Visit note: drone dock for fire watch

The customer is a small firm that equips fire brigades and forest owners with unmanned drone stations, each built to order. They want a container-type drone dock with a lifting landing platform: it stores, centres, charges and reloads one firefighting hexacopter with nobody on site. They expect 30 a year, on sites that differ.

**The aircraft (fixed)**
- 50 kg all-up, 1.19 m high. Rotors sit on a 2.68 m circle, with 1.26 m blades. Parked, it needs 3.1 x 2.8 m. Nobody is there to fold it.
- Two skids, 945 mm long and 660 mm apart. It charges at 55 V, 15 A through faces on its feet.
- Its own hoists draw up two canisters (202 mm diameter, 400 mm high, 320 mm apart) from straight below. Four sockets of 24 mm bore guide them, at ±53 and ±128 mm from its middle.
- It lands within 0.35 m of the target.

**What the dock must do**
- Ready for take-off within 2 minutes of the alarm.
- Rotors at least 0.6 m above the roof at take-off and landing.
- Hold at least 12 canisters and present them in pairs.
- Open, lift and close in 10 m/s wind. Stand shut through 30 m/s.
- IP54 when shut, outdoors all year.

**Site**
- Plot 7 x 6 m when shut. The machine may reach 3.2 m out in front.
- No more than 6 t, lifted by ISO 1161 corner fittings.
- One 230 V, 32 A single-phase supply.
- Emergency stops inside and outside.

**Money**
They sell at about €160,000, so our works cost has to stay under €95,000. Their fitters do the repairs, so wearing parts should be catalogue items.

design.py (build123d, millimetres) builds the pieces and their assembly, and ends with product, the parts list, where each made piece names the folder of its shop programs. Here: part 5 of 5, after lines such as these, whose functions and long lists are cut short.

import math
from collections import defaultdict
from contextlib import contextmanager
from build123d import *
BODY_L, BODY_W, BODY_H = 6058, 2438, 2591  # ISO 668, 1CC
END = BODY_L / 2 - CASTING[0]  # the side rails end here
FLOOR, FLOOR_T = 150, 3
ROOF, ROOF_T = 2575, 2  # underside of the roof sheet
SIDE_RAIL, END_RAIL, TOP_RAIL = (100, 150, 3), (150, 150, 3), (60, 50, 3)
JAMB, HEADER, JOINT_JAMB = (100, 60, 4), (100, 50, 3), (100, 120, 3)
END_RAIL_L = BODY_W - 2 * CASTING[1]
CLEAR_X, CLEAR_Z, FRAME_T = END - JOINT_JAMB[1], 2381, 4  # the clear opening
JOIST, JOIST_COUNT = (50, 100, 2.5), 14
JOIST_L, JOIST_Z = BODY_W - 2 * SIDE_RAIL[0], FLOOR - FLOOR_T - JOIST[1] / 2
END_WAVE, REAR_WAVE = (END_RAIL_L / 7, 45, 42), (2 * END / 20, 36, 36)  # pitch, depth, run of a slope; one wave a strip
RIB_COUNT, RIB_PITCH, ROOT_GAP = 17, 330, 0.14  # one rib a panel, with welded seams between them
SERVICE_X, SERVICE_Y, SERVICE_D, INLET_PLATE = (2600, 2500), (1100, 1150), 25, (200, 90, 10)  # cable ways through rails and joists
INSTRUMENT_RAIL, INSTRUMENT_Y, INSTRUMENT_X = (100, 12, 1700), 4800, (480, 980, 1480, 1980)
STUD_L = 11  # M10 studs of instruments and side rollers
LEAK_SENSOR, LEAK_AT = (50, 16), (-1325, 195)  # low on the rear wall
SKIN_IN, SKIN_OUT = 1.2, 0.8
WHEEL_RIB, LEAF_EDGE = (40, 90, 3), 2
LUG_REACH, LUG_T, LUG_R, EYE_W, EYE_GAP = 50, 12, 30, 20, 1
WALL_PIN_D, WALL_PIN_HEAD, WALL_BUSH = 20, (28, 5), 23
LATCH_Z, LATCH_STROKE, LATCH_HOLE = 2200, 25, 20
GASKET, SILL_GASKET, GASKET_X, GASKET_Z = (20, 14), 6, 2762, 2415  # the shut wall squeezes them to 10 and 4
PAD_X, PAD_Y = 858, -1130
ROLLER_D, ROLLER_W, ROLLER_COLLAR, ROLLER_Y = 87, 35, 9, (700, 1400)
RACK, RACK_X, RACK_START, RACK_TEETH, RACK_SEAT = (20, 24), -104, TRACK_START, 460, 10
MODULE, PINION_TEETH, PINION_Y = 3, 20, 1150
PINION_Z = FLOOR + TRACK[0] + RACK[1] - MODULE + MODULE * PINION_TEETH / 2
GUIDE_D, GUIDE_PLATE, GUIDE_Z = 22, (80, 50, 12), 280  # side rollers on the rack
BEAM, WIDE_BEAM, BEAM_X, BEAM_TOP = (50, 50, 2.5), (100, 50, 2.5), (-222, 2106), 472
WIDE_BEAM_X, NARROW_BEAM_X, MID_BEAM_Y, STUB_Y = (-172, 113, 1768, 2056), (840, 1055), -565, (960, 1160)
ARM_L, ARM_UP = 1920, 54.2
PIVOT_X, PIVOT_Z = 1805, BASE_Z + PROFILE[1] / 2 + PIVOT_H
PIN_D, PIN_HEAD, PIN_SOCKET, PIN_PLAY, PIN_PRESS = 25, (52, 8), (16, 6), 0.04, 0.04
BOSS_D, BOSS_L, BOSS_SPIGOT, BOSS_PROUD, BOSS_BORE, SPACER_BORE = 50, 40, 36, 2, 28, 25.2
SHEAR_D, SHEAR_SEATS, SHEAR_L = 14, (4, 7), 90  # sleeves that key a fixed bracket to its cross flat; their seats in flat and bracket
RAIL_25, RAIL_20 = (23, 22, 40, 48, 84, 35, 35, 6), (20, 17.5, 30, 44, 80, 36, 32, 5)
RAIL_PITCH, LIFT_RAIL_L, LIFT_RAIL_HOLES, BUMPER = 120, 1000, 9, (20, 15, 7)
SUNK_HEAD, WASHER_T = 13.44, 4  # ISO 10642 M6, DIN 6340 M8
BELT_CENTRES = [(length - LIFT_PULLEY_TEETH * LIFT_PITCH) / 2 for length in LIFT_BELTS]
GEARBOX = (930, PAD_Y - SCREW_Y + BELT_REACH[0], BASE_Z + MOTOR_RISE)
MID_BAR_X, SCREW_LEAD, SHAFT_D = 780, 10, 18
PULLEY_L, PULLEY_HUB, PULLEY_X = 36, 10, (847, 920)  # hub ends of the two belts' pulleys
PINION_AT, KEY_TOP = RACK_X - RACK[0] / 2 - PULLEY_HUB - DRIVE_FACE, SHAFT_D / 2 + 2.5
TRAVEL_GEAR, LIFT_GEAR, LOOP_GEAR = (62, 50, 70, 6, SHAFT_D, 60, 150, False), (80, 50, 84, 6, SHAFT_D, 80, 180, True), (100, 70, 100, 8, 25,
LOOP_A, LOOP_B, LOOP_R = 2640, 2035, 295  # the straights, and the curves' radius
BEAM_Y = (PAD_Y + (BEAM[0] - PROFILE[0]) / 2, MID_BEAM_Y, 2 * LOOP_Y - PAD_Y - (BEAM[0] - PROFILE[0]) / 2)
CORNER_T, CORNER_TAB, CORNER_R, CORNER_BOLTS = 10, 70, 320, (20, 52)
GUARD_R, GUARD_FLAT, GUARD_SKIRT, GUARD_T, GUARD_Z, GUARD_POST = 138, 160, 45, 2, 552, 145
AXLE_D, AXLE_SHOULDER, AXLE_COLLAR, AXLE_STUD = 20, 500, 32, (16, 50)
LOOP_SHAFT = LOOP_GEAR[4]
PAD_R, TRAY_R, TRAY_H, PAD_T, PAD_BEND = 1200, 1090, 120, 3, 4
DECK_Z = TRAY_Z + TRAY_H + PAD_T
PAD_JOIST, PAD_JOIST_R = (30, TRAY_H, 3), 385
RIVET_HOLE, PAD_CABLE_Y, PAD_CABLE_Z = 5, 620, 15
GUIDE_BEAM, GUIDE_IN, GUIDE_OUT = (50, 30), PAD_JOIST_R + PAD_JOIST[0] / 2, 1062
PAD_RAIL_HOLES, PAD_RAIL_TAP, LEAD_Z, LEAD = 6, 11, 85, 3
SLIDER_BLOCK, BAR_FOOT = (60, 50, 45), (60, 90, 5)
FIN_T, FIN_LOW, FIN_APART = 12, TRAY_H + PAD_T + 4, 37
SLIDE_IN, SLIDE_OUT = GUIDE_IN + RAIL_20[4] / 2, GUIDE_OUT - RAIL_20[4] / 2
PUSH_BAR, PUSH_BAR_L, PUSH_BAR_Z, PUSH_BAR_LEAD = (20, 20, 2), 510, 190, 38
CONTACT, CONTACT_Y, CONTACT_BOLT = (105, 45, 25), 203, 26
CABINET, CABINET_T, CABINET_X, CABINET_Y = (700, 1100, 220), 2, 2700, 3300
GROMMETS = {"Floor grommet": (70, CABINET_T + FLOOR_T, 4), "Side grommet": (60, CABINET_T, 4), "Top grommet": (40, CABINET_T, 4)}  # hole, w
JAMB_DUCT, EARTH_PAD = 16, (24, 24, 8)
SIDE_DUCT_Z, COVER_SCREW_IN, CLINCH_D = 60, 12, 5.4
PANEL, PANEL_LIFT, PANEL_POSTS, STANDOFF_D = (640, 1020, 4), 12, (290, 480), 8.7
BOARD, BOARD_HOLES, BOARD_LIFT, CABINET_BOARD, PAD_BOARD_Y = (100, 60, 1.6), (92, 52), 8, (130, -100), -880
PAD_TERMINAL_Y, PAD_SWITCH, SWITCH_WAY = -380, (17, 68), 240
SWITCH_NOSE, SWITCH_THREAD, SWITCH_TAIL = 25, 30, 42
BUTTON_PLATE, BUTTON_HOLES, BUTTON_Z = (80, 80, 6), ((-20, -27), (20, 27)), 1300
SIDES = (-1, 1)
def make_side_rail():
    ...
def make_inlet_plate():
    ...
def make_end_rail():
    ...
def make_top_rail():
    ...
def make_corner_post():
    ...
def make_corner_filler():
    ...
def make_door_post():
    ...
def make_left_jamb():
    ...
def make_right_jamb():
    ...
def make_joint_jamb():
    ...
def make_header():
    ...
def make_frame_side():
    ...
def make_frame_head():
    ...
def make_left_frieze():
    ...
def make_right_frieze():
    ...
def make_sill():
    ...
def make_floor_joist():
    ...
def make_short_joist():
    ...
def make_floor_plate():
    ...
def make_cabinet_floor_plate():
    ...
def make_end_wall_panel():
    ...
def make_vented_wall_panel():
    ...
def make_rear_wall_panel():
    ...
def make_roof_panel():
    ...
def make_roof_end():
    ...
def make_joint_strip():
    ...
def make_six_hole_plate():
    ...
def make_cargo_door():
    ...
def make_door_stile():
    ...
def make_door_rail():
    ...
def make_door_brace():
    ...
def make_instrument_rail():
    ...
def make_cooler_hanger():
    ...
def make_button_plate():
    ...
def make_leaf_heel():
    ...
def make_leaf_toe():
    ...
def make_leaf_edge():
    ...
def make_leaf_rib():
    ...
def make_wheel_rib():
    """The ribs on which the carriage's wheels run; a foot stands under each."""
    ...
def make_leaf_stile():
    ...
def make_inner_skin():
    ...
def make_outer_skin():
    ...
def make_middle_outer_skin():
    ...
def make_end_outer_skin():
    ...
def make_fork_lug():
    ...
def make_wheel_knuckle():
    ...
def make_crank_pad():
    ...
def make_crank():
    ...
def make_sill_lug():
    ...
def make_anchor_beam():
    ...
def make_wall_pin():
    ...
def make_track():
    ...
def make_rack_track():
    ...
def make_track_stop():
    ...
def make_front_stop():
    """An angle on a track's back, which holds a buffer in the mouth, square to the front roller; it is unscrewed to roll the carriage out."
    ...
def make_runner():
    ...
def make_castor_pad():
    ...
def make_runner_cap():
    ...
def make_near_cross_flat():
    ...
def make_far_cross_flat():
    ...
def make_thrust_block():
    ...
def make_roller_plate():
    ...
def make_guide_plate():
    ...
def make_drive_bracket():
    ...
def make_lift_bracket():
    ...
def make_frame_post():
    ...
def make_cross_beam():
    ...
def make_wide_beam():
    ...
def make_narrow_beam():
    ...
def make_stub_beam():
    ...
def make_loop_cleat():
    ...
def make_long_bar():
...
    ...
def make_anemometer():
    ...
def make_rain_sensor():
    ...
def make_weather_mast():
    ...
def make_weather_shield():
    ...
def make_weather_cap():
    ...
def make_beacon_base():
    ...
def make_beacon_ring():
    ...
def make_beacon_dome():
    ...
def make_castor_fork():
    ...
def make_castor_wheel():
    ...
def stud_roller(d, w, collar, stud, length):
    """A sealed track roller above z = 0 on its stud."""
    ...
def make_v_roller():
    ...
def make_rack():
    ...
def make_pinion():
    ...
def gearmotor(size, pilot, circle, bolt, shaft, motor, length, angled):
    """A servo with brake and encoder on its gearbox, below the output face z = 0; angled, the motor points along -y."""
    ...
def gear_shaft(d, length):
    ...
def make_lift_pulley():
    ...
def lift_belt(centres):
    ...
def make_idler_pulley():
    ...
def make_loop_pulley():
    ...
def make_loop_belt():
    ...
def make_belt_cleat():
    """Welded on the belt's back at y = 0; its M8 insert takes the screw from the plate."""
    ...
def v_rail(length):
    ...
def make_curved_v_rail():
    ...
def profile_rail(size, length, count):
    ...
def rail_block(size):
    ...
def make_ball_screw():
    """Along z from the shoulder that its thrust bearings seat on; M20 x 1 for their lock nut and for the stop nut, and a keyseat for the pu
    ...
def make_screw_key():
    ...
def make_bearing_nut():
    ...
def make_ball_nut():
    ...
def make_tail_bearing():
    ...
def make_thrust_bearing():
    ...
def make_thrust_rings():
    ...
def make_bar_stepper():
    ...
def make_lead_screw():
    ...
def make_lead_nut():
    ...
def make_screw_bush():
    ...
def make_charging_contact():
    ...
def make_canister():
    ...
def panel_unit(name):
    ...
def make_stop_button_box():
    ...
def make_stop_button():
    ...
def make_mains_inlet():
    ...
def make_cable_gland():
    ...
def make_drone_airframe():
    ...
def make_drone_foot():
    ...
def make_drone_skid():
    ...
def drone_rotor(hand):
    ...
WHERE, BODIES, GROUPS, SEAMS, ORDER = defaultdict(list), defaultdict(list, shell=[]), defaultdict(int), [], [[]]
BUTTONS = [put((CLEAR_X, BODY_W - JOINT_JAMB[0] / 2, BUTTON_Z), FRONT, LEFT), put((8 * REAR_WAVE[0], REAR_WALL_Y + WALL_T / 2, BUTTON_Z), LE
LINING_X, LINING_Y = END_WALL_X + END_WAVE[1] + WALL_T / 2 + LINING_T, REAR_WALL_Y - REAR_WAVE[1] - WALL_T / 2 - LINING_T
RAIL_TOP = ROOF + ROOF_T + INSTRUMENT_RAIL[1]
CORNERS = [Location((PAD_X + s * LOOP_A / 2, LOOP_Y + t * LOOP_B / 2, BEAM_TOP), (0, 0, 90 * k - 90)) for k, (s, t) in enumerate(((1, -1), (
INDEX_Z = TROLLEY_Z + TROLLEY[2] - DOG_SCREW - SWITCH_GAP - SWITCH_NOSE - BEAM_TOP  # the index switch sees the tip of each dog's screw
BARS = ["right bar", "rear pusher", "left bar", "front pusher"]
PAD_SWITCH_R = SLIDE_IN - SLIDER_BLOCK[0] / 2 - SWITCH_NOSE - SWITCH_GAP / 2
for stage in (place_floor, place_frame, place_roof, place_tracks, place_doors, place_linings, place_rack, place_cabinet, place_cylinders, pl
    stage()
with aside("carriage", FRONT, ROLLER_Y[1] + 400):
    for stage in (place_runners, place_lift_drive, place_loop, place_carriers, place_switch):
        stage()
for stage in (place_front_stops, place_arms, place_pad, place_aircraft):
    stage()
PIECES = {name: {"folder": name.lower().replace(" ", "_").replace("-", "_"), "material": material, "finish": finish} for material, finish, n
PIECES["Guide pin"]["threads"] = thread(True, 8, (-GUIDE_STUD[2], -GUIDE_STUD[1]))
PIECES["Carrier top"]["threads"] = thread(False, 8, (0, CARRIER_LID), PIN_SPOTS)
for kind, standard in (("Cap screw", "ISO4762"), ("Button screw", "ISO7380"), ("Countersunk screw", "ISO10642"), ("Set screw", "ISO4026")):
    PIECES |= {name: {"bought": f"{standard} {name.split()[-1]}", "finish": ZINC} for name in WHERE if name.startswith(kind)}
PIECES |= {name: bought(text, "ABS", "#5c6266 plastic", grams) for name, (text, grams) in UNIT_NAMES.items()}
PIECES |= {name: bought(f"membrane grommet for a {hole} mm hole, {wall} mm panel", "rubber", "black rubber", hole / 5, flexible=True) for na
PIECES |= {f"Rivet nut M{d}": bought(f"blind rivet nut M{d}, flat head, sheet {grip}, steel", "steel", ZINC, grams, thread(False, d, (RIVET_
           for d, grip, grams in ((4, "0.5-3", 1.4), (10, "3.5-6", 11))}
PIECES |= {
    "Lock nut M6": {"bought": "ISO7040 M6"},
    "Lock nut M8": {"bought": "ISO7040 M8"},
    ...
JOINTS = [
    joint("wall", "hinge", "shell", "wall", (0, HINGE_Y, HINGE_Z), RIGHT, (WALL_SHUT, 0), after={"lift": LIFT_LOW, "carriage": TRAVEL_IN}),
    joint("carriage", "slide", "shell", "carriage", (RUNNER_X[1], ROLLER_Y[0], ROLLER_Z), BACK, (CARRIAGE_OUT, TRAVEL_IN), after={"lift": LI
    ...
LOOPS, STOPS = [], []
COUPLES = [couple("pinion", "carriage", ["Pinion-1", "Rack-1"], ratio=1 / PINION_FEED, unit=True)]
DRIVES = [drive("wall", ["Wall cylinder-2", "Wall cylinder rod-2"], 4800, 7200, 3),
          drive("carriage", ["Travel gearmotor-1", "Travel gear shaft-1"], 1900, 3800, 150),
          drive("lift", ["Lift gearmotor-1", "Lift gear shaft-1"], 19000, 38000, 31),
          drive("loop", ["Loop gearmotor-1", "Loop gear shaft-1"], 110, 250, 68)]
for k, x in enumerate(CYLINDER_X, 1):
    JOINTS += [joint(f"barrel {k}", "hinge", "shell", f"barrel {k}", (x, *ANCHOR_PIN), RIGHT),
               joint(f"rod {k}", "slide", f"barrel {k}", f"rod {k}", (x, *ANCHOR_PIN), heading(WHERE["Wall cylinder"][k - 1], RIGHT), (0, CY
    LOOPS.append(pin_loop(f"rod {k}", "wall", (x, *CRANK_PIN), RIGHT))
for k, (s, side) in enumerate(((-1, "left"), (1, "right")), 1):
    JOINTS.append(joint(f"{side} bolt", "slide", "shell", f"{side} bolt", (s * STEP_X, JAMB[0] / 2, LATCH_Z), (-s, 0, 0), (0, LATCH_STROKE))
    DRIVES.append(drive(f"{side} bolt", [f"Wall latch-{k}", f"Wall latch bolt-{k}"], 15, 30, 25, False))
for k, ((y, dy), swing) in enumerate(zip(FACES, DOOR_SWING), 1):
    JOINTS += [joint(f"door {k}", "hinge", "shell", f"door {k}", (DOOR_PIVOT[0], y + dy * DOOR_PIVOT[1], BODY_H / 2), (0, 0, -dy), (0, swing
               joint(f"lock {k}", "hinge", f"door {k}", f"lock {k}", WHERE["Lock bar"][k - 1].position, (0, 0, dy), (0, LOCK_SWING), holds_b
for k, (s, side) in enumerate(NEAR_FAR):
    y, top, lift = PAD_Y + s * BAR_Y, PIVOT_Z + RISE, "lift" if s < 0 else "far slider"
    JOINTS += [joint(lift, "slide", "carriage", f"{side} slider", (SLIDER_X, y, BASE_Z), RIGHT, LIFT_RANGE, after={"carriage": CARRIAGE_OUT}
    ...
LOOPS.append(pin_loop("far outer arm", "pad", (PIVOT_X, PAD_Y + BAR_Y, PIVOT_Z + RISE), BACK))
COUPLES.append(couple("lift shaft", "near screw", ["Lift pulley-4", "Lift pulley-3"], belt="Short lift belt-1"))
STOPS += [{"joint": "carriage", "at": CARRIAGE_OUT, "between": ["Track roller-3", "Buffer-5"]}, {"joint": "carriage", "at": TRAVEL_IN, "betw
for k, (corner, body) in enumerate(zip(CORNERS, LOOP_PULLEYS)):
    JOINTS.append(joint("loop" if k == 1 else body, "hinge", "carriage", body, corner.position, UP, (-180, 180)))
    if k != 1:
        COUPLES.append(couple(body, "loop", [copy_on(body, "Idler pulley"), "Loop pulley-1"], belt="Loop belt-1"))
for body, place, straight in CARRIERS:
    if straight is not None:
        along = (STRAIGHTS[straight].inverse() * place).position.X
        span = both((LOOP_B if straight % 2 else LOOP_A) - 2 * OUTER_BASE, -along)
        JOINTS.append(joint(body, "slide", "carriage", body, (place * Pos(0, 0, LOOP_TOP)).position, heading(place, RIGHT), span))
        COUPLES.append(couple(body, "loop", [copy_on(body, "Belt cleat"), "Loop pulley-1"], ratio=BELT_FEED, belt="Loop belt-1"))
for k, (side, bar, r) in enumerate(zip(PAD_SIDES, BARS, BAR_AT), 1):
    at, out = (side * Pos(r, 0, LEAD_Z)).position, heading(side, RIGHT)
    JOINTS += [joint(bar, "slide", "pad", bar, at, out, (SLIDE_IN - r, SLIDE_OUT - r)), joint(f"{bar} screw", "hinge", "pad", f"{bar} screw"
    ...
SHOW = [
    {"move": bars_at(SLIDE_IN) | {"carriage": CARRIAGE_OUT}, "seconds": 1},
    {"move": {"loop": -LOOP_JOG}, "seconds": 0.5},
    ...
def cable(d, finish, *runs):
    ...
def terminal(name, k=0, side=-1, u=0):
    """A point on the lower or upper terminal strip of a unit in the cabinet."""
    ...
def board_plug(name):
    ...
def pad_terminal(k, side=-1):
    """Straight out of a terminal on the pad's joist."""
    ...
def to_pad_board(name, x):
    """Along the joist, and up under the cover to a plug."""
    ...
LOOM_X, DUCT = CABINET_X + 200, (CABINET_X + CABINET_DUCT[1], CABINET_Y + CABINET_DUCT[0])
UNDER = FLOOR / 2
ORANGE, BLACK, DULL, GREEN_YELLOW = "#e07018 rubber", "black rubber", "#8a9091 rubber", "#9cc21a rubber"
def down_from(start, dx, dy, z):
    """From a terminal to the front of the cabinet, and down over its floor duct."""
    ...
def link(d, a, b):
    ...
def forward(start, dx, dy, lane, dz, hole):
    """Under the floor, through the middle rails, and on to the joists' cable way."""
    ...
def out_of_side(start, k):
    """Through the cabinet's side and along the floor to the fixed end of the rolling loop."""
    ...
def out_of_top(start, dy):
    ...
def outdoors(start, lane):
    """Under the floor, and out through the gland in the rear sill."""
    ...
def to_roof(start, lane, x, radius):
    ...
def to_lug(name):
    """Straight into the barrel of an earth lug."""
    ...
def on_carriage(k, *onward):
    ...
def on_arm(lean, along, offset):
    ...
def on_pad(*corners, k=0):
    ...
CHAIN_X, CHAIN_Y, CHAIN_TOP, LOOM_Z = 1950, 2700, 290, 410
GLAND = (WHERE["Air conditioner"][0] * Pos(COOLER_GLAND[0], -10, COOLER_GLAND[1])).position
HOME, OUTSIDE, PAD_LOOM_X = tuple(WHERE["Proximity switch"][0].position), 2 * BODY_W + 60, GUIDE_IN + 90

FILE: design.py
# Rails: 230 V 32 A from the inlet through the mains breaker to the branch breakers: C16 for the contactor, C10 for the air conditioner, C6 each for control supply and charger;
#   230 V behind the contactor to six servo drives (12 A peak each at the motor, never more than three at once);
#   24 V 20 A from the control supply and its battery to safety relay, gateway, node boards, brakes, bolts, switches and instruments;
#   48 V 10 A from the stepper supply, fed through the contactor, to four steppers; 55 V 15 A from the charger to the contacts.
# Servo drives 1 to 3 run the wall cylinders, 4 the carriage, 5 the lift, 6 the loop, each by one hybrid cable (4 x 1.5 power, brake, encoder).
# Each drive has 24 V from the terminal row for its logic and its brake, and two channels from the safety relay to its safe torque off.
# Both stop buttons open the safety relay, which drops the contactor and the drives' torque; the brakes fall in.
# The gateway enables the charger only while both pushers are closed on the aircraft; else the contacts are dead.
# The cabinet's node board reads the home and index switches and works the bolts and the beacon; the pad's board reads the pushers' switches.
# The roof instruments and the leak sensor hang on the gateway's RS-485.
# The pad's terminal row passes 48 V and CAN to the steppers, 24 V and CAN to its board, and the charging pair to the contacts.
# Green-yellow wires of 6 mm2 earth cabinet, cover, shell and carriage, each at a stud or pad of its own; a flexible one earths the leaf across its bushes.
# The carriage's six cables roll in an energy chain that is clamped at both ends, and all runs are tied down; chain and ties are not drawn
# One hybrid cable takes 24 V, 48 V, the charging pair (2 x 2.5) and CAN up the near arms to the pad.
CABLES = [
    cable(12, BLACK, ("shell", *down_from(terminal("Mains breaker"), 0, 18, UNDER), (SERVICE_X[0], DUCT[1] + 300, UNDER), (SERVICE_X[0], 2 * BODY_W + INLET_PLATE[2] + 30, UNDER))),
    link(10, terminal("Mains breaker", u=40), terminal("Branch breakers")),
    link(8, terminal("Branch breakers", side=1, u=-27), terminal("Drive contactor")),
    link(8, terminal("Mains breaker", side=1), terminal("Terminal row", side=1, u=-40)),
    link(4, terminal("Safety relay", side=1), terminal("Drive contactor", side=1, u=-18)),
    link(4, terminal("Safety relay"), terminal("Terminal row", u=-40)),
    link(6, terminal("Control supply", u=-20), terminal("Backup battery", side=1)),
    link(6, terminal("Control supply", u=20), terminal("Terminal row", side=1, u=-20)),
    link(6, terminal("Drive contactor", side=1), terminal("Stepper supply", side=1)),
    link(6, terminal("Stepper supply"), terminal("Terminal row", side=1)),
    link(6, terminal("Charger"), terminal("Terminal row", side=1, u=20)),
    link(5, terminal("Gateway"), terminal("Terminal row", side=1, u=40)),
    link(5, terminal("Gateway", u=-20), board_plug("bus")),
    link(5, terminal("Terminal row", u=40), board_plug("supply")),
    *[link(5, terminal(name, side=1, u=20), terminal("Branch breakers", side=1, u=u)) for name, u in (("Control supply", 9), ("Charger", 27))],
    *[link(6, terminal("Drive contactor", side=1, u=18), terminal("Servo drive", k, 1)) for k in range(6)],
    *[link(4, terminal("Gateway", side=1), terminal("Servo drive", k, -1, 18)) for k in range(6)],
    *[link(4, terminal("Safety relay", side=1, u=6), terminal("Servo drive", k, 1, -18)) for k in range(6)],
    *[link(4, terminal("Terminal row", side=1, u=30), terminal("Servo drive", k, 1, 18)) for k in range(6)],
    link(4, terminal("Gateway", side=1, u=-20), terminal("Charger", u=20)),
]
for k, (lane, dz) in enumerate(((-5.5, -3), (5.5, -3), (0, 6))):
    socket = (WHERE["Wall cylinder"][k] * Pos(340, 108, 0)).position
    x, y = socket.X + 42, SERVICE_Y[0] + lane  # under the anchor beam, and past the motor to its socket
    CABLES.append(cable(10, ORANGE, ("shell", *forward(terminal("Servo drive", k), 12 * k - 12, -20, lane, dz, 0), (x - 20, y, JOIST_Z + dz), (x - 20, 950, 25), (x - 5, 500, 15),
                                     (x - 5, 320, 30), (socket.X - 60, 290, socket.Z), (socket.X - 12, socket.Y - 70, socket.Z), (socket.X - 12, socket.Y - 5, socket.Z))))
for s in SIDES:
    x, y = s * (END - 6), JAMB[0] / 2
    CABLES.append(cable(4, BLACK, ("shell", *forward(board_plug("left bolt" if s < 0 else "right bolt"), 24, 6 * s, 3 * s, 0, 1), (s * (END - JAMB[1] / 2), SERVICE_Y[1] + 3 * s, JOIST_Z),
                                   (s * (END - JAMB[1] / 2), 200, UNDER), (s * (END - JAMB[1] / 2), y, UNDER), (s * (END - JAMB[1] / 2), y, LATCH_Z - 12))))
CABLES += [
    cable(10, ORANGE, ("shell", *out_of_side(terminal("Servo drive", 3), 0)), on_carriage(0, (CHAIN_X, 1280, LOOM_Z), (773, 1280, LOOM_Z), (773, 1280, PINION_Z), (773, PINION_Y + 59, PINION_Z))),
    cable(10, DULL, ("shell", *out_of_side(terminal("Servo drive", 4), 1)),
          on_carriage(1, (CHAIN_X + 14, -1250, LOOM_Z), (1200, GEARBOX[1] - 150, GEARBOX[2] + 54), (GEARBOX[0] + 53, GEARBOX[1] - 150, GEARBOX[2] + 54))),
    cable(10, DULL, ("shell", *out_of_side(terminal("Servo drive", 5), 4)), on_carriage(4, (CHAIN_X + 56, 850, LOOM_Z), (2232, 850, LOOM_Z), (2232, 1020, LOOM_Z))),
    cable(5, DULL, ("shell", *out_of_side(board_plug("second switch"), 3)),
          on_carriage(3, (CHAIN_X + 42, -900, LOOM_Z), (*tuple((CORNERS[0] * Pos(LOOP_SWITCH)).position)[:2], LOOM_Z), (CORNERS[0] * Pos(*LOOP_SWITCH, INDEX_Z - SWITCH_TAIL)).position)),
    cable(12, DULL, ("shell", *out_of_side(terminal("Terminal row"), 2)),
          on_carriage(2, (CHAIN_X + 28, -1200, LOOM_Z), (PIVOT_X, -1290, PIVOT_Z), on_arm(-1, -ARM_L / 2, 250)),
          ("near inner arm", on_arm(-1, -ARM_L / 2, 320), on_arm(-1, -ARM_L / 2, 385), on_arm(-1, 0, 385), on_arm(-1, 0, 330)),
          ("near outer arm", on_arm(1, 0, 300), on_arm(1, 0, 245), on_arm(1, 350, 385), on_arm(1, ARM_L / 2, 385), on_arm(1, ARM_L / 2, 330)),
          ("pad", on_arm(1, ARM_L / 2, 300), on_arm(1, ARM_L / 2, 230), *on_pad((PIVOT_X - PAD_X, -230, 76), *pad_terminal(8, 1)[::-1]))),
    cable(5, BLACK, ("shell", *down_from(board_plug("first switch"), -22, 0, UNDER)[:2], (LOOM_X, DUCT[1], FLOOR + 120), (DUCT[0], DUCT[1] - 60, FLOOR + 42),
                     (DUCT[0], 2900, FLOOR + 42), (CABINET_X - 60, 2900, FLOOR + 4), (CABINET_X - 60, 4730, FLOOR + 4), (HOME[0] - 90, 4730, FLOOR + 4),
                     (HOME[0] - 90, HOME[1] + 110, FLOOR + 4), (HOME[0] - 90, *HOME[1:]), (HOME[0] - SWITCH_TAIL, *HOME[1:]))),
    cable(8, BLACK, ("shell", *out_of_top(terminal("Branch breakers", side=1, u=-9), -8), (DUCT[0], DUCT[1] - 8, ROOF - 30), (GLAND.X, DUCT[1] - 8, ROOF - 30),
                     (GLAND.X, DUCT[1] - 8, GLAND.Z), GLAND)),
    cable(6, BLACK, ("shell", *out_of_top(terminal("Safety relay", side=1, u=-6), 8), (DUCT[0], DUCT[1] + 8, BUTTON_Z + 100), (CLEAR_X - 30, 2700, BUTTON_Z + 100), (CLEAR_X - 30, 2600, BUTTON_Z),
                     (CLEAR_X - 30, BODY_W - JOINT_JAMB[0] / 2 + 34, BUTTON_Z))),
    cable(5, BLACK, ("shell", *outdoors(terminal("Safety relay", u=-6), -5), (BUTTONS[1].position.X, OUTSIDE, 400), (BUTTONS[1].position.X, OUTSIDE - 30, 900),
                     (BUTTONS[1].position.X, OUTSIDE - 30, BUTTON_Z - 34))),
    to_roof(board_plug("beacon"), 5, INSTRUMENT_X[3], 58),
    to_roof(terminal("Gateway", u=40), 0, INSTRUMENT_X[2], 35),
    cable(4, BLACK, ("shell", *down_from(terminal("Gateway", u=20), 0, 0, UNDER)[:2], (LOOM_X, DUCT[1], FLOOR + 130), (DUCT[0] + 8, DUCT[1] - 60, FLOOR + 42),
                     (DUCT[0] + 8, 2890, FLOOR + 42), (CABINET_X - 70, 2890, FLOOR + 3), (CABINET_X - 70, LINING_Y - 8, FLOOR + 3), (LEAK_AT[0], LINING_Y - 8, FLOOR + 3),
                     (LEAK_AT[0], LINING_Y - 8, LEAK_AT[1] - LEAK_SENSOR[0] / 2))),
]
for k, (a, b) in enumerate(((30, 38), (38, 35))):  # from instrument to instrument
    CABLES.append(cable(5, DULL, ("shell", (INSTRUMENT_X[k] + a, INSTRUMENT_Y, RAIL_TOP + 3), (INSTRUMENT_X[k + 1] - b, INSTRUMENT_Y, RAIL_TOP + 3))))
EARTH_BAR = [terminal("Terminal row", u=u) for u in (-30, -20, 20, 30, 10)]
for start, name in zip(EARTH_BAR[2:], ("cabinet", "cover")):
    CABLES.append(cable(5, GREEN_YELLOW, ("shell", start, (LOOM_X - 40, *start[1:]), (LOOM_X - 40, CABINET_Y + 290, 420), *to_lug(name))))
CABLES += [
    link(8, terminal("Mains breaker", u=20), EARTH_BAR[4]) | {"finish": GREEN_YELLOW},
    cable(5, GREEN_YELLOW, ("shell", *out_of_side(EARTH_BAR[0], 3)[:3], (DUCT[0] + 19, DUCT[1] - 60, FLOOR + SIDE_DUCT_Z), (DUCT[0] + 19, DUCT[1] - 230, FLOOR + SIDE_DUCT_Z), *to_lug("floor"))),
    cable(5, GREEN_YELLOW, ("shell", *out_of_side(EARTH_BAR[1], 5)), on_carriage(5, (WIDE_BEAM_X[-1], BEAM_Y[2] - 60, LOOM_Z), *to_lug("carriage"))),
    cable(5, GREEN_YELLOW, ("shell", *to_lug("sill")[::-1]), ("wall", *to_lug("leaf"))),
]
WAY, LOW, EDGE = PAD_CABLE_Y, PAD_CABLE_Z, TRAY_R - 9
TO_STEPPERS = ([(EDGE - 100, -350, LOW), (EDGE, -200, LEAD_Z), (EDGE, -28.5, LEAD_Z)],
               [(WAY, -300, LOW), (WAY, WAY, LOW), (200, WAY, LOW), (200, EDGE, LEAD_Z), (28.5, EDGE, LEAD_Z)],
               [(PAD_LOOM_X, -WAY - 3, LOW), (-EDGE, -WAY - 3, LOW), (-EDGE, -200, LEAD_Z), (-EDGE, -28.5, LEAD_Z)],
               [(PAD_LOOM_X + 8, -WAY + 4, LOW), (200, -WAY + 4, LOW), (200, -EDGE, LEAD_Z), (28.5, -EDGE, LEAD_Z)])
CABLES += [cable(6, DULL, ("pad", *on_pad(*pad_terminal(7 - k), *corners))) for k, corners in enumerate(TO_STEPPERS)]
CABLES += [cable(4, DULL, ("pad", *on_pad(*pad_terminal(k, 1), *to_pad_board(name, PAD_LOOM_X + 20 + 6 * k)))) for k, name in enumerate(("supply", "bus"))]
for s, name in ((-1, "first switch"), (1, "second switch")):
    x, inside = -s * PAD_SWITCH[0], PAD_JOIST_R - PAD_JOIST[0] + 5
    behind = [(x, s * (PAD_SWITCH_R - SWITCH_TAIL), PAD_SWITCH[1]), (x, s * (PAD_SWITCH_R - 80), PAD_SWITCH[1]), (inside - 20 * (s < 0), s * SWITCH_WAY, LOW + 5 + 3 * s)]
    through = [(inside, -SWITCH_WAY, LOW + 8)] * (s > 0) + [(PAD_LOOM_X + 45 + 3 * s, -SWITCH_WAY, LOW + 5 + 3 * s)]
    CABLES.append(cable(4, DULL, ("pad", *on_pad(*behind, *through, *to_pad_board(name, PAD_LOOM_X + 45 + 3 * s)))))
for k, corners in ((3, [(PAD_LOOM_X, -WAY, LOW + 11), (300, -WAY, LOW + 11)]), (1, [(WAY + 5, -320, LOW), (WAY + 5, WAY + 4, LOW), (300, WAY + 4, LOW)])):
    side, r = 1 if k == 3 else -1, SLIDE_IN - PUSH_BAR_LEAD - PUSH_BAR[0] / 2  # each pusher's pair of cores rolls under the deck, and rises ahead of a fin
    rolling = on_pad((670, side * 300, LOW), (670, side * 150, LOW), (720, side * 150, LOW), k=k)
    ahead, lane = (GUIDE_IN + SLIDE_IN - BAR_FOOT[0] / 2) / 2, side * FIN_APART  # midway between the header and the closed pusher's foot
    rising = on_pad((SLIDE_IN - 5, lane, 80), (ahead, lane, 80), (ahead, lane, FIN_LOW + 23), (r - 10, side * 100, PUSH_BAR_Z), (r - 10, side * (CONTACT_Y - CONTACT[0] / 2), PUSH_BAR_Z), k=k)
    CABLES.append(cable(5, DULL, ("pad", *on_pad(*pad_terminal(k), *corners), *rolling), (BARS[k], *rising)))
    CABLES.append(cable(5, DULL, (BARS[k], *on_pad(*[(r - 4, s * (CONTACT_Y - CONTACT[0] / 2), PUSH_BAR_Z - 6) for s in SIDES], k=k))))
ROOMS = {}  # each copy's bounding box


def copies(name, piece):
    box = piece.bounding_box()
    corners = [Pos(x, y, z) for x in (box.min.X, box.max.X) for y in (box.min.Y, box.max.Y) for z in (box.min.Z, box.max.Z)]
    for k, place in enumerate(WHERE[name], 1):
        ROOMS[f"{name}-{k}"] = [(min(along), max(along)) for along in zip(*[tuple((place * corner).position) for corner in corners])]
    return [place * piece for place in WHERE[name]]

def touching(a, b):
    gaps = sorted(max(p[0], q[0]) - min(p[1], q[1]) for p, q in zip(ROOMS[a], ROOMS[b]))
    return gaps[2] < ROOT_GAP + 0.01 and gaps[1] < -0.5


def joins():
    body_of, found = {copy: body for body, names in BODIES.items() for copy in names}, {}
    for names, others, how in SEAMS:
        partners = [copy for copy in ROOMS if copy in others or copy.rpartition("-")[0] in others]
        found |= {frozenset((a, b)): [a, b, how] for a in names for b in partners if a != b and body_of[a] == body_of[b] and touching(a, b)}
    return list(found.values())


if __name__ == "__main__":
    assembly = Compound(children=[
        *copies("Side rail", make_side_rail()),  # Side rail
        *copies("Floor joist", make_floor_joist()),  # Floor joist
        *copies("Inlet plate", make_inlet_plate()),  # Inlet plate
        *copies("Sill", make_sill()),  # Sill
        *copies("Anchor beam", make_anchor_beam()),  # Anchor beam
        *copies("Short joist", make_short_joist()),  # Short joist
        *copies("Fork lug", make_fork_lug()),  # Fork lug
        *copies("Sill lug", make_sill_lug()),  # Sill lug
        *copies("Corner casting", corner_casting(1)),  # Corner casting
        *copies("Mirrored corner casting", corner_casting(-1)),  # Mirrored corner casting
        *copies("End rail", make_end_rail()),  # End rail
        *copies("Floor plate", make_floor_plate()),  # Floor plate
        *copies("Cabinet floor plate", make_cabinet_floor_plate()),  # Cabinet floor plate
        *copies("Clinch stud", make_clinch_stud()),  # Clinch stud
        *copies("Earth pad", make_earth_pad()),  # Earth pad
        *copies("Corner post", make_corner_post()),  # Corner post
        *copies("Corner filler", make_corner_filler()),  # Corner filler
        *copies("Door post", make_door_post()),  # Door post
        *copies("Left jamb", make_left_jamb()),  # Left jamb
        *copies("Right jamb", make_right_jamb()),  # Right jamb
        *copies("Joint jamb", make_joint_jamb()),  # Joint jamb
        *copies("Header", make_header()),  # Header
        *copies("Frame side", make_frame_side()),  # Frame side
        *copies("Frame head", make_frame_head()),  # Frame head
        *copies("Left frieze", make_left_frieze()),  # Left frieze
        *copies("Right frieze", make_right_frieze()),  # Right frieze
        *copies("End wall panel", make_end_wall_panel()),  # End wall panel
        *copies("Vented wall panel", make_vented_wall_panel()),  # Vented wall panel
        *copies("Rear wall panel", make_rear_wall_panel()),  # Rear wall panel
        *copies("Top rail", make_top_rail()),  # Top rail
        *copies("Six-hole plate", make_six_hole_plate()),  # Six-hole plate
        *copies("Button plate", make_button_plate()),  # Button plate
        *copies("Cooler hanger", make_cooler_hanger()),  # Cooler hanger
        *copies("Roof panel", make_roof_panel()),  # Roof panel
        *copies("Roof end", make_roof_end()),  # Roof end
        *copies("Joint strip", make_joint_strip()),  # Joint strip
        *copies("Instrument rail", make_instrument_rail()),  # Instrument rail
        *copies("Track", make_track()),  # Track
        *copies("Rack track", make_rack_track()),  # Rack track
        *copies("Track stop", make_track_stop()),  # Track stop
        *copies("Front stop", make_front_stop()),  # Front stop
        *copies("Cargo door", make_cargo_door()),  # Cargo door
        *copies("Door stile", make_door_stile()),  # Door stile
        *copies("Door rail", make_door_rail()),  # Door rail
        *copies("Door brace", make_door_brace()),  # Door brace
        *copies("Door hinge lugs", make_door_hinge_lugs()),  # Door hinge lugs
        *copies("Door hinge blade", make_door_hinge_blade()),  # Door hinge blade
        *copies("Lock bar", make_lock_bar()),  # Lock bar
        *copies("Lock guide", lock_block(False)),  # Lock guide
        *copies("Lock catch", make_lock_catch()),  # Lock catch
        *copies("Lock keeper", lock_block(True)),  # Lock keeper
        *copies("Door seal", make_door_seal()),  # Door seal
        *copies("Rear lining", lining(4 * REAR_WAVE[0])),  # Rear lining
        *copies("End lining", lining(END_RAIL_L / 2)),  # End lining
        *copies("Cooler lining", make_cooler_lining()),  # Cooler lining
        *copies("Air conditioner", make_air_conditioner()),  # Air conditioner
        *copies("Cap screw M8x25", cap_screw(8, 25)),  # Cap screw M8x25
        *copies("Buffer", make_buffer()),  # Buffer
        *copies("Lock nut M8", lock_nut(8)),  # Lock nut M8
        *copies("Proximity switch", proximity_switch()),  # Proximity switch
        *copies("Switch nut", make_switch_nut()),  # Switch nut
        *copies("Rack", make_rack()),  # Rack
        *copies("Cap screw M6x16", cap_screw(6, 16)),  # Cap screw M6x16
        *copies("Cabinet", make_cabinet()),  # Cabinet
        *copies("Clinch nut", make_clinch_nut()),  # Clinch nut
        *copies("Side grommet", grommet(*GROMMETS["Side grommet"])),  # Side grommet
        *copies("Top grommet", grommet(*GROMMETS["Top grommet"])),  # Top grommet
        *copies("Panel standoff", sleeve(6, STANDOFF_D, PANEL_LIFT)),  # Panel standoff
        *copies("Cabinet panel", make_cabinet_panel()),  # Cabinet panel
        *copies("Cap screw M6x10", cap_screw(6, 10)),  # Cap screw M6x10
        *copies("Servo drive", panel_unit("Servo drive")),  # Servo drive
        *copies("Cap screw M4x6", cap_screw(4, 6)),  # Cap screw M4x6
        *copies("Mains breaker", panel_unit("Mains breaker")),  # Mains breaker
        *copies("Branch breakers", panel_unit("Branch breakers")),  # Branch breakers
        *copies("Drive contactor", panel_unit("Drive contactor")),  # Drive contactor
        *copies("Safety relay", panel_unit("Safety relay")),  # Safety relay
        *copies("Terminal row", panel_unit("Terminal row")),  # Terminal row
        *copies("Control supply", panel_unit("Control supply")),  # Control supply
        *copies("Stepper supply", panel_unit("Stepper supply")),  # Stepper supply
        *copies("Charger", panel_unit("Charger")),  # Charger
        *copies("Gateway", panel_unit("Gateway")),  # Gateway
        *copies("Backup battery", panel_unit("Backup battery")),  # Backup battery
        *copies("Board standoff", standoff(3, 5.5, BOARD_LIFT, 5)),  # Board standoff
        *copies("Node board", make_node_board()),  # Node board
        *copies("Cap screw M3x6", cap_screw(3, 6)),  # Cap screw M3x6
        *copies("Washer M6", sleeve(6.4, 12, 1.6)),  # Washer M6
        *copies("Earth lug", make_earth_lug()),  # Earth lug
        *copies("Lock nut M6", lock_nut(6)),  # Lock nut M6
        *copies("Floor grommet", grommet(*GROMMETS["Floor grommet"])),  # Floor grommet
        *copies("Cabinet cover", make_cabinet_cover()),  # Cabinet cover
        *copies("Cap screw M4x8", cap_screw(4, 8)),  # Cap screw M4x8
        *copies("Wall cylinder", make_wall_cylinder()),  # Wall cylinder
        *copies("Wall cylinder rod", make_wall_cylinder_rod()),  # Wall cylinder rod
        *copies("Wall pin", make_wall_pin()),  # Wall pin
        *copies("Circlip 20", circlip(WALL_PIN_D)),  # Circlip 20
        *copies("Rail conduit", conduit(SERVICE_D, SIDE_RAIL[0])),  # Rail conduit
        *copies("Joist conduit", conduit(SERVICE_D, JOIST[0])),  # Joist conduit
        *copies("Anemometer", make_anemometer()),  # Anemometer
        *copies("Rain sensor", make_rain_sensor()),  # Rain sensor
        *copies("Weather mast", make_weather_mast()),  # Weather mast
        *copies("Weather shield", make_weather_shield()),  # Weather shield
        *copies("Weather cap", make_weather_cap()),  # Weather cap
        *copies("Beacon base", make_beacon_base()),  # Beacon base
        *copies("Beacon ring", make_beacon_ring()),  # Beacon ring
        *copies("Beacon dome", make_beacon_dome()),  # Beacon dome
        *copies("Stop button box", make_stop_button_box()),  # Stop button box
        *copies("Stop button", make_stop_button()),  # Stop button
        *copies("Mains inlet", make_mains_inlet()),  # Mains inlet
        *copies("Cable gland", make_cable_gland()),  # Cable gland
        *copies("Cap screw M5x14", cap_screw(5, 14)),  # Cap screw M5x14
        *copies("Jamb conduit", conduit(JAMB_DUCT, 30)),  # Jamb conduit
        *copies("Wall latch", make_wall_latch()),  # Wall latch
        *copies("Wall latch bolt", make_wall_latch_bolt()),  # Wall latch bolt
        *copies("Leak sensor", make_leak_sensor()),  # Leak sensor
        *copies("Side gasket", gasket(GASKET_Z - FLOOR)),  # Side gasket
        *copies("Head gasket", gasket(2 * GASKET_X - GASKET[0])),  # Head gasket
        *copies("Sill gasket", gasket(2 * GASKET_X + GASKET[0], SILL_GASKET)),  # Sill gasket
        *copies("Wall bush", sleeve(WALL_PIN_D, WALL_BUSH, EYE_W)),  # Wall bush
        *copies("Leaf heel", make_leaf_heel()),  # Leaf heel
        *copies("Leaf rib", make_leaf_rib()),  # Leaf rib
        *copies("Wheel rib", make_wheel_rib()),  # Wheel rib
        *copies("Leaf stile", make_leaf_stile()),  # Leaf stile
        *copies("Leaf toe", make_leaf_toe()),  # Leaf toe
        *copies("Leaf edge", make_leaf_edge()),  # Leaf edge
        *copies("Crank pad", make_crank_pad()),  # Crank pad
        *copies("Crank", make_crank()),  # Crank
        *copies("Wheel knuckle", make_wheel_knuckle()),  # Wheel knuckle
        *copies("Inner skin", make_inner_skin()),  # Inner skin
        *copies("Outer skin", make_outer_skin()),  # Outer skin
        *copies("Middle outer skin", make_middle_outer_skin()),  # Middle outer skin
        *copies("End outer skin", make_end_outer_skin()),  # End outer skin
        *copies("Rivet nut M10", rivet_nut(10, SKIN_OUT + WHEEL_RIB[2])),  # Rivet nut M10
        *copies("Leaf foot", make_leaf_foot()),  # Leaf foot
        *copies("Nut M10", nut(10)),  # Nut M10
        *copies("Runner", make_runner()),  # Runner
        *copies("Near cross flat", make_near_cross_flat()),  # Near cross flat
        *copies("Thrust block", make_thrust_block()),  # Thrust block
        *copies("Far cross flat", make_far_cross_flat()),  # Far cross flat
        *copies("Runner cap", make_runner_cap()),  # Runner cap
        *copies("Roller plate", make_roller_plate()),  # Roller plate
        *copies("Guide plate", make_guide_plate()),  # Guide plate
        *copies("Drive bracket", make_drive_bracket()),  # Drive bracket
        *copies("Lift bracket", make_lift_bracket()),  # Lift bracket
        *copies("Frame post", make_frame_post()),  # Frame post
        *copies("Cross beam", make_cross_beam()),  # Cross beam
        *copies("Wide beam", make_wide_beam()),  # Wide beam
        *copies("Narrow beam", make_narrow_beam()),  # Narrow beam
        *copies("Stub beam", make_stub_beam()),  # Stub beam
        *copies("Loop cleat", make_loop_cleat()),  # Loop cleat
        *copies("Castor pad", make_castor_pad()),  # Castor pad
        *copies("Side roller", stud_roller(GUIDE_D, 12, 14, 10, STUD_L)),  # Side roller
        *copies("Track roller", stud_roller(ROLLER_D, ROLLER_W, ROLLER_COLLAR, 20, 25)),  # Track roller
        *copies("Nut M20", nut(20)),  # Nut M20
        *copies("Castor fork", make_castor_fork()),  # Castor fork
        *copies("Castor wheel", make_castor_wheel()),  # Castor wheel
        *copies("Cap screw M8x14", cap_screw(8, 14)),  # Cap screw M8x14
        *copies("Travel gearmotor", gearmotor(*TRAVEL_GEAR)),  # Travel gearmotor
        *copies("Travel gear shaft", gear_shaft(SHAFT_D, PINION_AT + PULLEY_HUB + RACK[0])),  # Travel gear shaft
        *copies("Pinion", make_pinion()),  # Pinion
        *copies("Set screw M6x8", set_screw(8)),  # Set screw M6x8
        *copies("Middle bar", make_middle_bar()),  # Middle bar
        *copies("Button screw M8x20", button_screw(20)),  # Button screw M8x20
        *copies("Slot nut", slot_nut()),  # Slot nut
        *copies("End bar", make_end_bar()),  # End bar
        *copies("Long bar", make_long_bar()),  # Long bar
        *copies("Lift nut strip", make_lift_nut_strip()),  # Lift nut strip
        *copies("Lift rail", profile_rail(RAIL_25, LIFT_RAIL_L, LIFT_RAIL_HOLES)),  # Lift rail
        *copies("Lift rail block", rail_block(RAIL_25)),  # Lift rail block
        *copies("Cap screw M6x25", cap_screw(6, 25)),  # Cap screw M6x25
        *copies("Rail bumper", make_rail_bumper()),  # Rail bumper
        *copies("Cap screw M6x40", cap_screw(6, 40)),  # Cap screw M6x40
        *copies("Lower slider", make_lower_slider()),  # Lower slider
        *copies("Countersunk screw M6x20", countersunk_screw(20)),  # Countersunk screw M6x20
        *copies("Shear sleeve", sleeve(9, SHEAR_D - 0.1, SHEAR_L)),  # Shear sleeve
        *copies("Nut housing", make_nut_housing()),  # Nut housing
        *copies("Large washer M8", sleeve(8.4, 23, WASHER_T)),  # Large washer M8
        *copies("Cap screw M8x30", cap_screw(8, 30)),  # Cap screw M8x30
        *copies("Ball screw", make_ball_screw()),  # Ball screw
        *copies("Ball nut", make_ball_nut()),  # Ball nut
        *copies("Cap screw M6x20", cap_screw(6, 20)),  # Cap screw M6x20
        *copies("Thrust bearing", make_thrust_bearing()),  # Thrust bearing
        *copies("Thrust rings", make_thrust_rings()),  # Thrust rings
        *copies("Bearing nut", make_bearing_nut()),  # Bearing nut
        *copies("Screw key", make_screw_key()),  # Screw key
        *copies("Tail bearing", make_tail_bearing()),  # Tail bearing
        *copies("Lift gearmotor", gearmotor(*LIFT_GEAR)),  # Lift gearmotor
        *copies("Lift gear shaft", gear_shaft(SHAFT_D, GEARBOX[0] - PULLEY_X[0])),  # Lift gear shaft
        *copies("Lift pulley", make_lift_pulley()),  # Lift pulley
        *copies("Long lift belt", lift_belt(BELT_CENTRES[1])),  # Long lift belt
        *copies("Short lift belt", lift_belt(BELT_CENTRES[0])),  # Short lift belt
        *copies("Long loop beam", make_long_loop_beam()),  # Long loop beam
        *copies("Long loop strip", make_long_loop_strip()),  # Long loop strip
        *copies("Long V rail", v_rail(LOOP_A)),  # Long V rail
        *copies("Cap screw M8x16", cap_screw(8, 16)),  # Cap screw M8x16
        *copies("Idler plate", make_idler_plate()),  # Idler plate
        *copies("Curve web", make_curve_web()),  # Curve web
        *copies("Corner cheek", make_corner_cheek()),  # Corner cheek
        *copies("Corner rib", make_corner_rib()),  # Corner rib
        *copies("Curved V rail", make_curved_v_rail()),  # Curved V rail
        *copies("Idler axle", make_idler_axle()),  # Idler axle
        *copies("Nut M16", nut(16)),  # Nut M16
        *copies("Idler pulley", make_idler_pulley()),  # Idler pulley
        *copies("Drive plate", make_drive_plate()),  # Drive plate
        *copies("Loop gearmotor", gearmotor(*LOOP_GEAR)),  # Loop gearmotor
        *copies("Loop gear shaft", gear_shaft(LOOP_SHAFT, AXLE_SHOULDER + IDLER_L - BEAM_TOP + CORNER_T)),  # Loop gear shaft
        *copies("Loop pulley", make_loop_pulley()),  # Loop pulley
        *copies("Set screw M6x10", set_screw(10)),  # Set screw M6x10
        *copies("Guard post", standoff(6, 10, GUARD_Z - BEAM_TOP, 9)),  # Guard post
        *copies("Short loop beam", make_short_loop_beam()),  # Short loop beam
        *copies("Short loop strip", make_short_loop_strip()),  # Short loop strip
        *copies("Short V rail", v_rail(LOOP_B)),  # Short V rail
        *copies("Cap screw M8x20", cap_screw(8, 20)),  # Cap screw M8x20
        *copies("Loop belt", make_loop_belt()),  # Loop belt
        *copies("Pulley guard", make_pulley_guard()),  # Pulley guard
        *copies("Belt cleat", make_belt_cleat()),  # Belt cleat
        *copies("Drive dog", sleeve(8.4, 16, DOG_L)),  # Drive dog
        *copies("V roller", make_v_roller()),  # V roller
        *copies("Trolley plate", make_trolley_plate()),  # Trolley plate
        *copies("Cap screw M8x80", cap_screw(8, 80)),  # Cap screw M8x80
        *copies("Carrier bottom", make_carrier_bottom()),  # Carrier bottom
        *copies("Carrier sleeve", make_carrier_sleeve()),  # Carrier sleeve
        *copies("Carrier shell", make_carrier_shell()),  # Carrier shell
        *copies("Carrier top", make_carrier_top()),  # Carrier top
        *copies("Guide pin", make_guide_pin()),  # Guide pin
        *copies("Canister", make_canister()),  # Canister
        *copies("Scissor arm", make_scissor_arm()),  # Scissor arm
        *copies("Arm boss", make_arm_boss()),  # Arm boss
        *copies("Arm doubler", make_arm_doubler()),  # Arm doubler
        *copies("Arm bush", sleeve(PIN_D, BOSS_BORE, BOSS_L)),  # Arm bush
        *copies("Centre pin", make_centre_pin()),  # Centre pin
        *copies("Circlip 25", circlip(PIN_D)),  # Circlip 25
        *copies("Slide bracket", make_slide_bracket()),  # Slide bracket
        *copies("Fixed bracket", make_fixed_bracket()),  # Fixed bracket
        *copies("Arm spacer", make_arm_spacer()),  # Arm spacer
        *copies("Long pin", make_long_pin()),  # Long pin
        *copies("Short pin", make_short_pin()),  # Short pin
        *copies("Cap screw M8x130", cap_screw(8, 130)),  # Cap screw M8x130
        *copies("Upper slider", make_upper_slider()),  # Upper slider
        *copies("Pad joist", make_pad_joist()),  # Pad joist
        *copies("Pad header", make_pad_header()),  # Pad header
        *copies("Tray wall", make_tray_wall()),  # Tray wall
        *copies("Guide beam", make_guide_beam()),  # Guide beam
        *copies("Motor plate", make_motor_plate()),  # Motor plate
        *copies("Deck bearer", make_deck_bearer()),  # Deck bearer
        *copies("Bar rail", profile_rail(RAIL_20, GUIDE_OUT - GUIDE_IN - 2, PAD_RAIL_HOLES)),  # Bar rail
        *copies("Bar rail block", rail_block(RAIL_20)),  # Bar rail block
        *copies("Cap screw M5x20", cap_screw(5, 20)),  # Cap screw M5x20
        *copies("Screw bush", make_screw_bush()),  # Screw bush
        *copies("Slider block", make_slider_block()),  # Slider block
        *copies("Lead nut", make_lead_nut()),  # Lead nut
        *copies("Bar stepper", make_bar_stepper()),  # Bar stepper
        *copies("Lead screw", make_lead_screw()),  # Lead screw
        *copies("Bar foot", make_bar_foot()),  # Bar foot
        *copies("Side fin", make_side_fin()),  # Side fin
        *copies("Side bar", make_side_bar()),  # Side bar
        *copies("Cap screw M5x55", cap_screw(5, 55)),  # Cap screw M5x55
        *copies("Pusher fin", make_pusher_fin()),  # Pusher fin
        *copies("Pusher bar", make_pusher_bar()),  # Pusher bar
        *copies("Contact block", make_contact_block()),  # Contact block
        *copies("Charging contact", make_charging_contact()),  # Charging contact
        *copies("Pad conduit", conduit(SERVICE_D, PAD_JOIST[0])),  # Pad conduit
        *copies("Rivet nut M4", rivet_nut(4, PAD_JOIST[2])),  # Rivet nut M4
        *copies("Cap screw M4x12", cap_screw(4, 12)),  # Cap screw M4x12
        *copies("Board cover", make_board_cover()),  # Board cover
        *copies("Deck half", make_deck_half()),  # Deck half
        *copies("Pad rim", make_pad_rim()),  # Pad rim
        *copies("Deck rivet", make_deck_rivet()),  # Deck rivet
        *copies("Drone airframe", make_drone_airframe()),  # Drone airframe
        *copies("Drone foot", make_drone_foot()),  # Drone foot
        *copies("Drone skid", make_drone_skid()),  # Drone skid
        *copies("Counter rotor", drone_rotor(-1)),  # Counter rotor
        *copies("Drone rotor", drone_rotor(1)),  # Drone rotor
    ])
    product = {
        "name": "Container drone dock with lift platform",
        "yearly": 30,
        "pieces": PIECES,
        "bodies": BODIES,
        "joins": joins(),
        "joints": JOINTS,
        "loops": LOOPS,
        "couples": COUPLES,
        "stops": STOPS,
        "drives": DRIVES,
        "tools": [{"on": "Deck half-1", "at": [PAD_X, PAD_Y, DECK_Z], "payload_kg": 50}],
        "carries": [{"on": ["Deck half-1", "Deck half-2"], "newtons": 500}],
        "spec": {
            "grams": 5200000,
            "volts": 230,
            "watts": 5000,
            "ip": 54,
            "hot": {"Air conditioner-1": 50},
        },
        "order": ORDER[0],
        "show": SHOW,
        "cables": CABLES,
    }
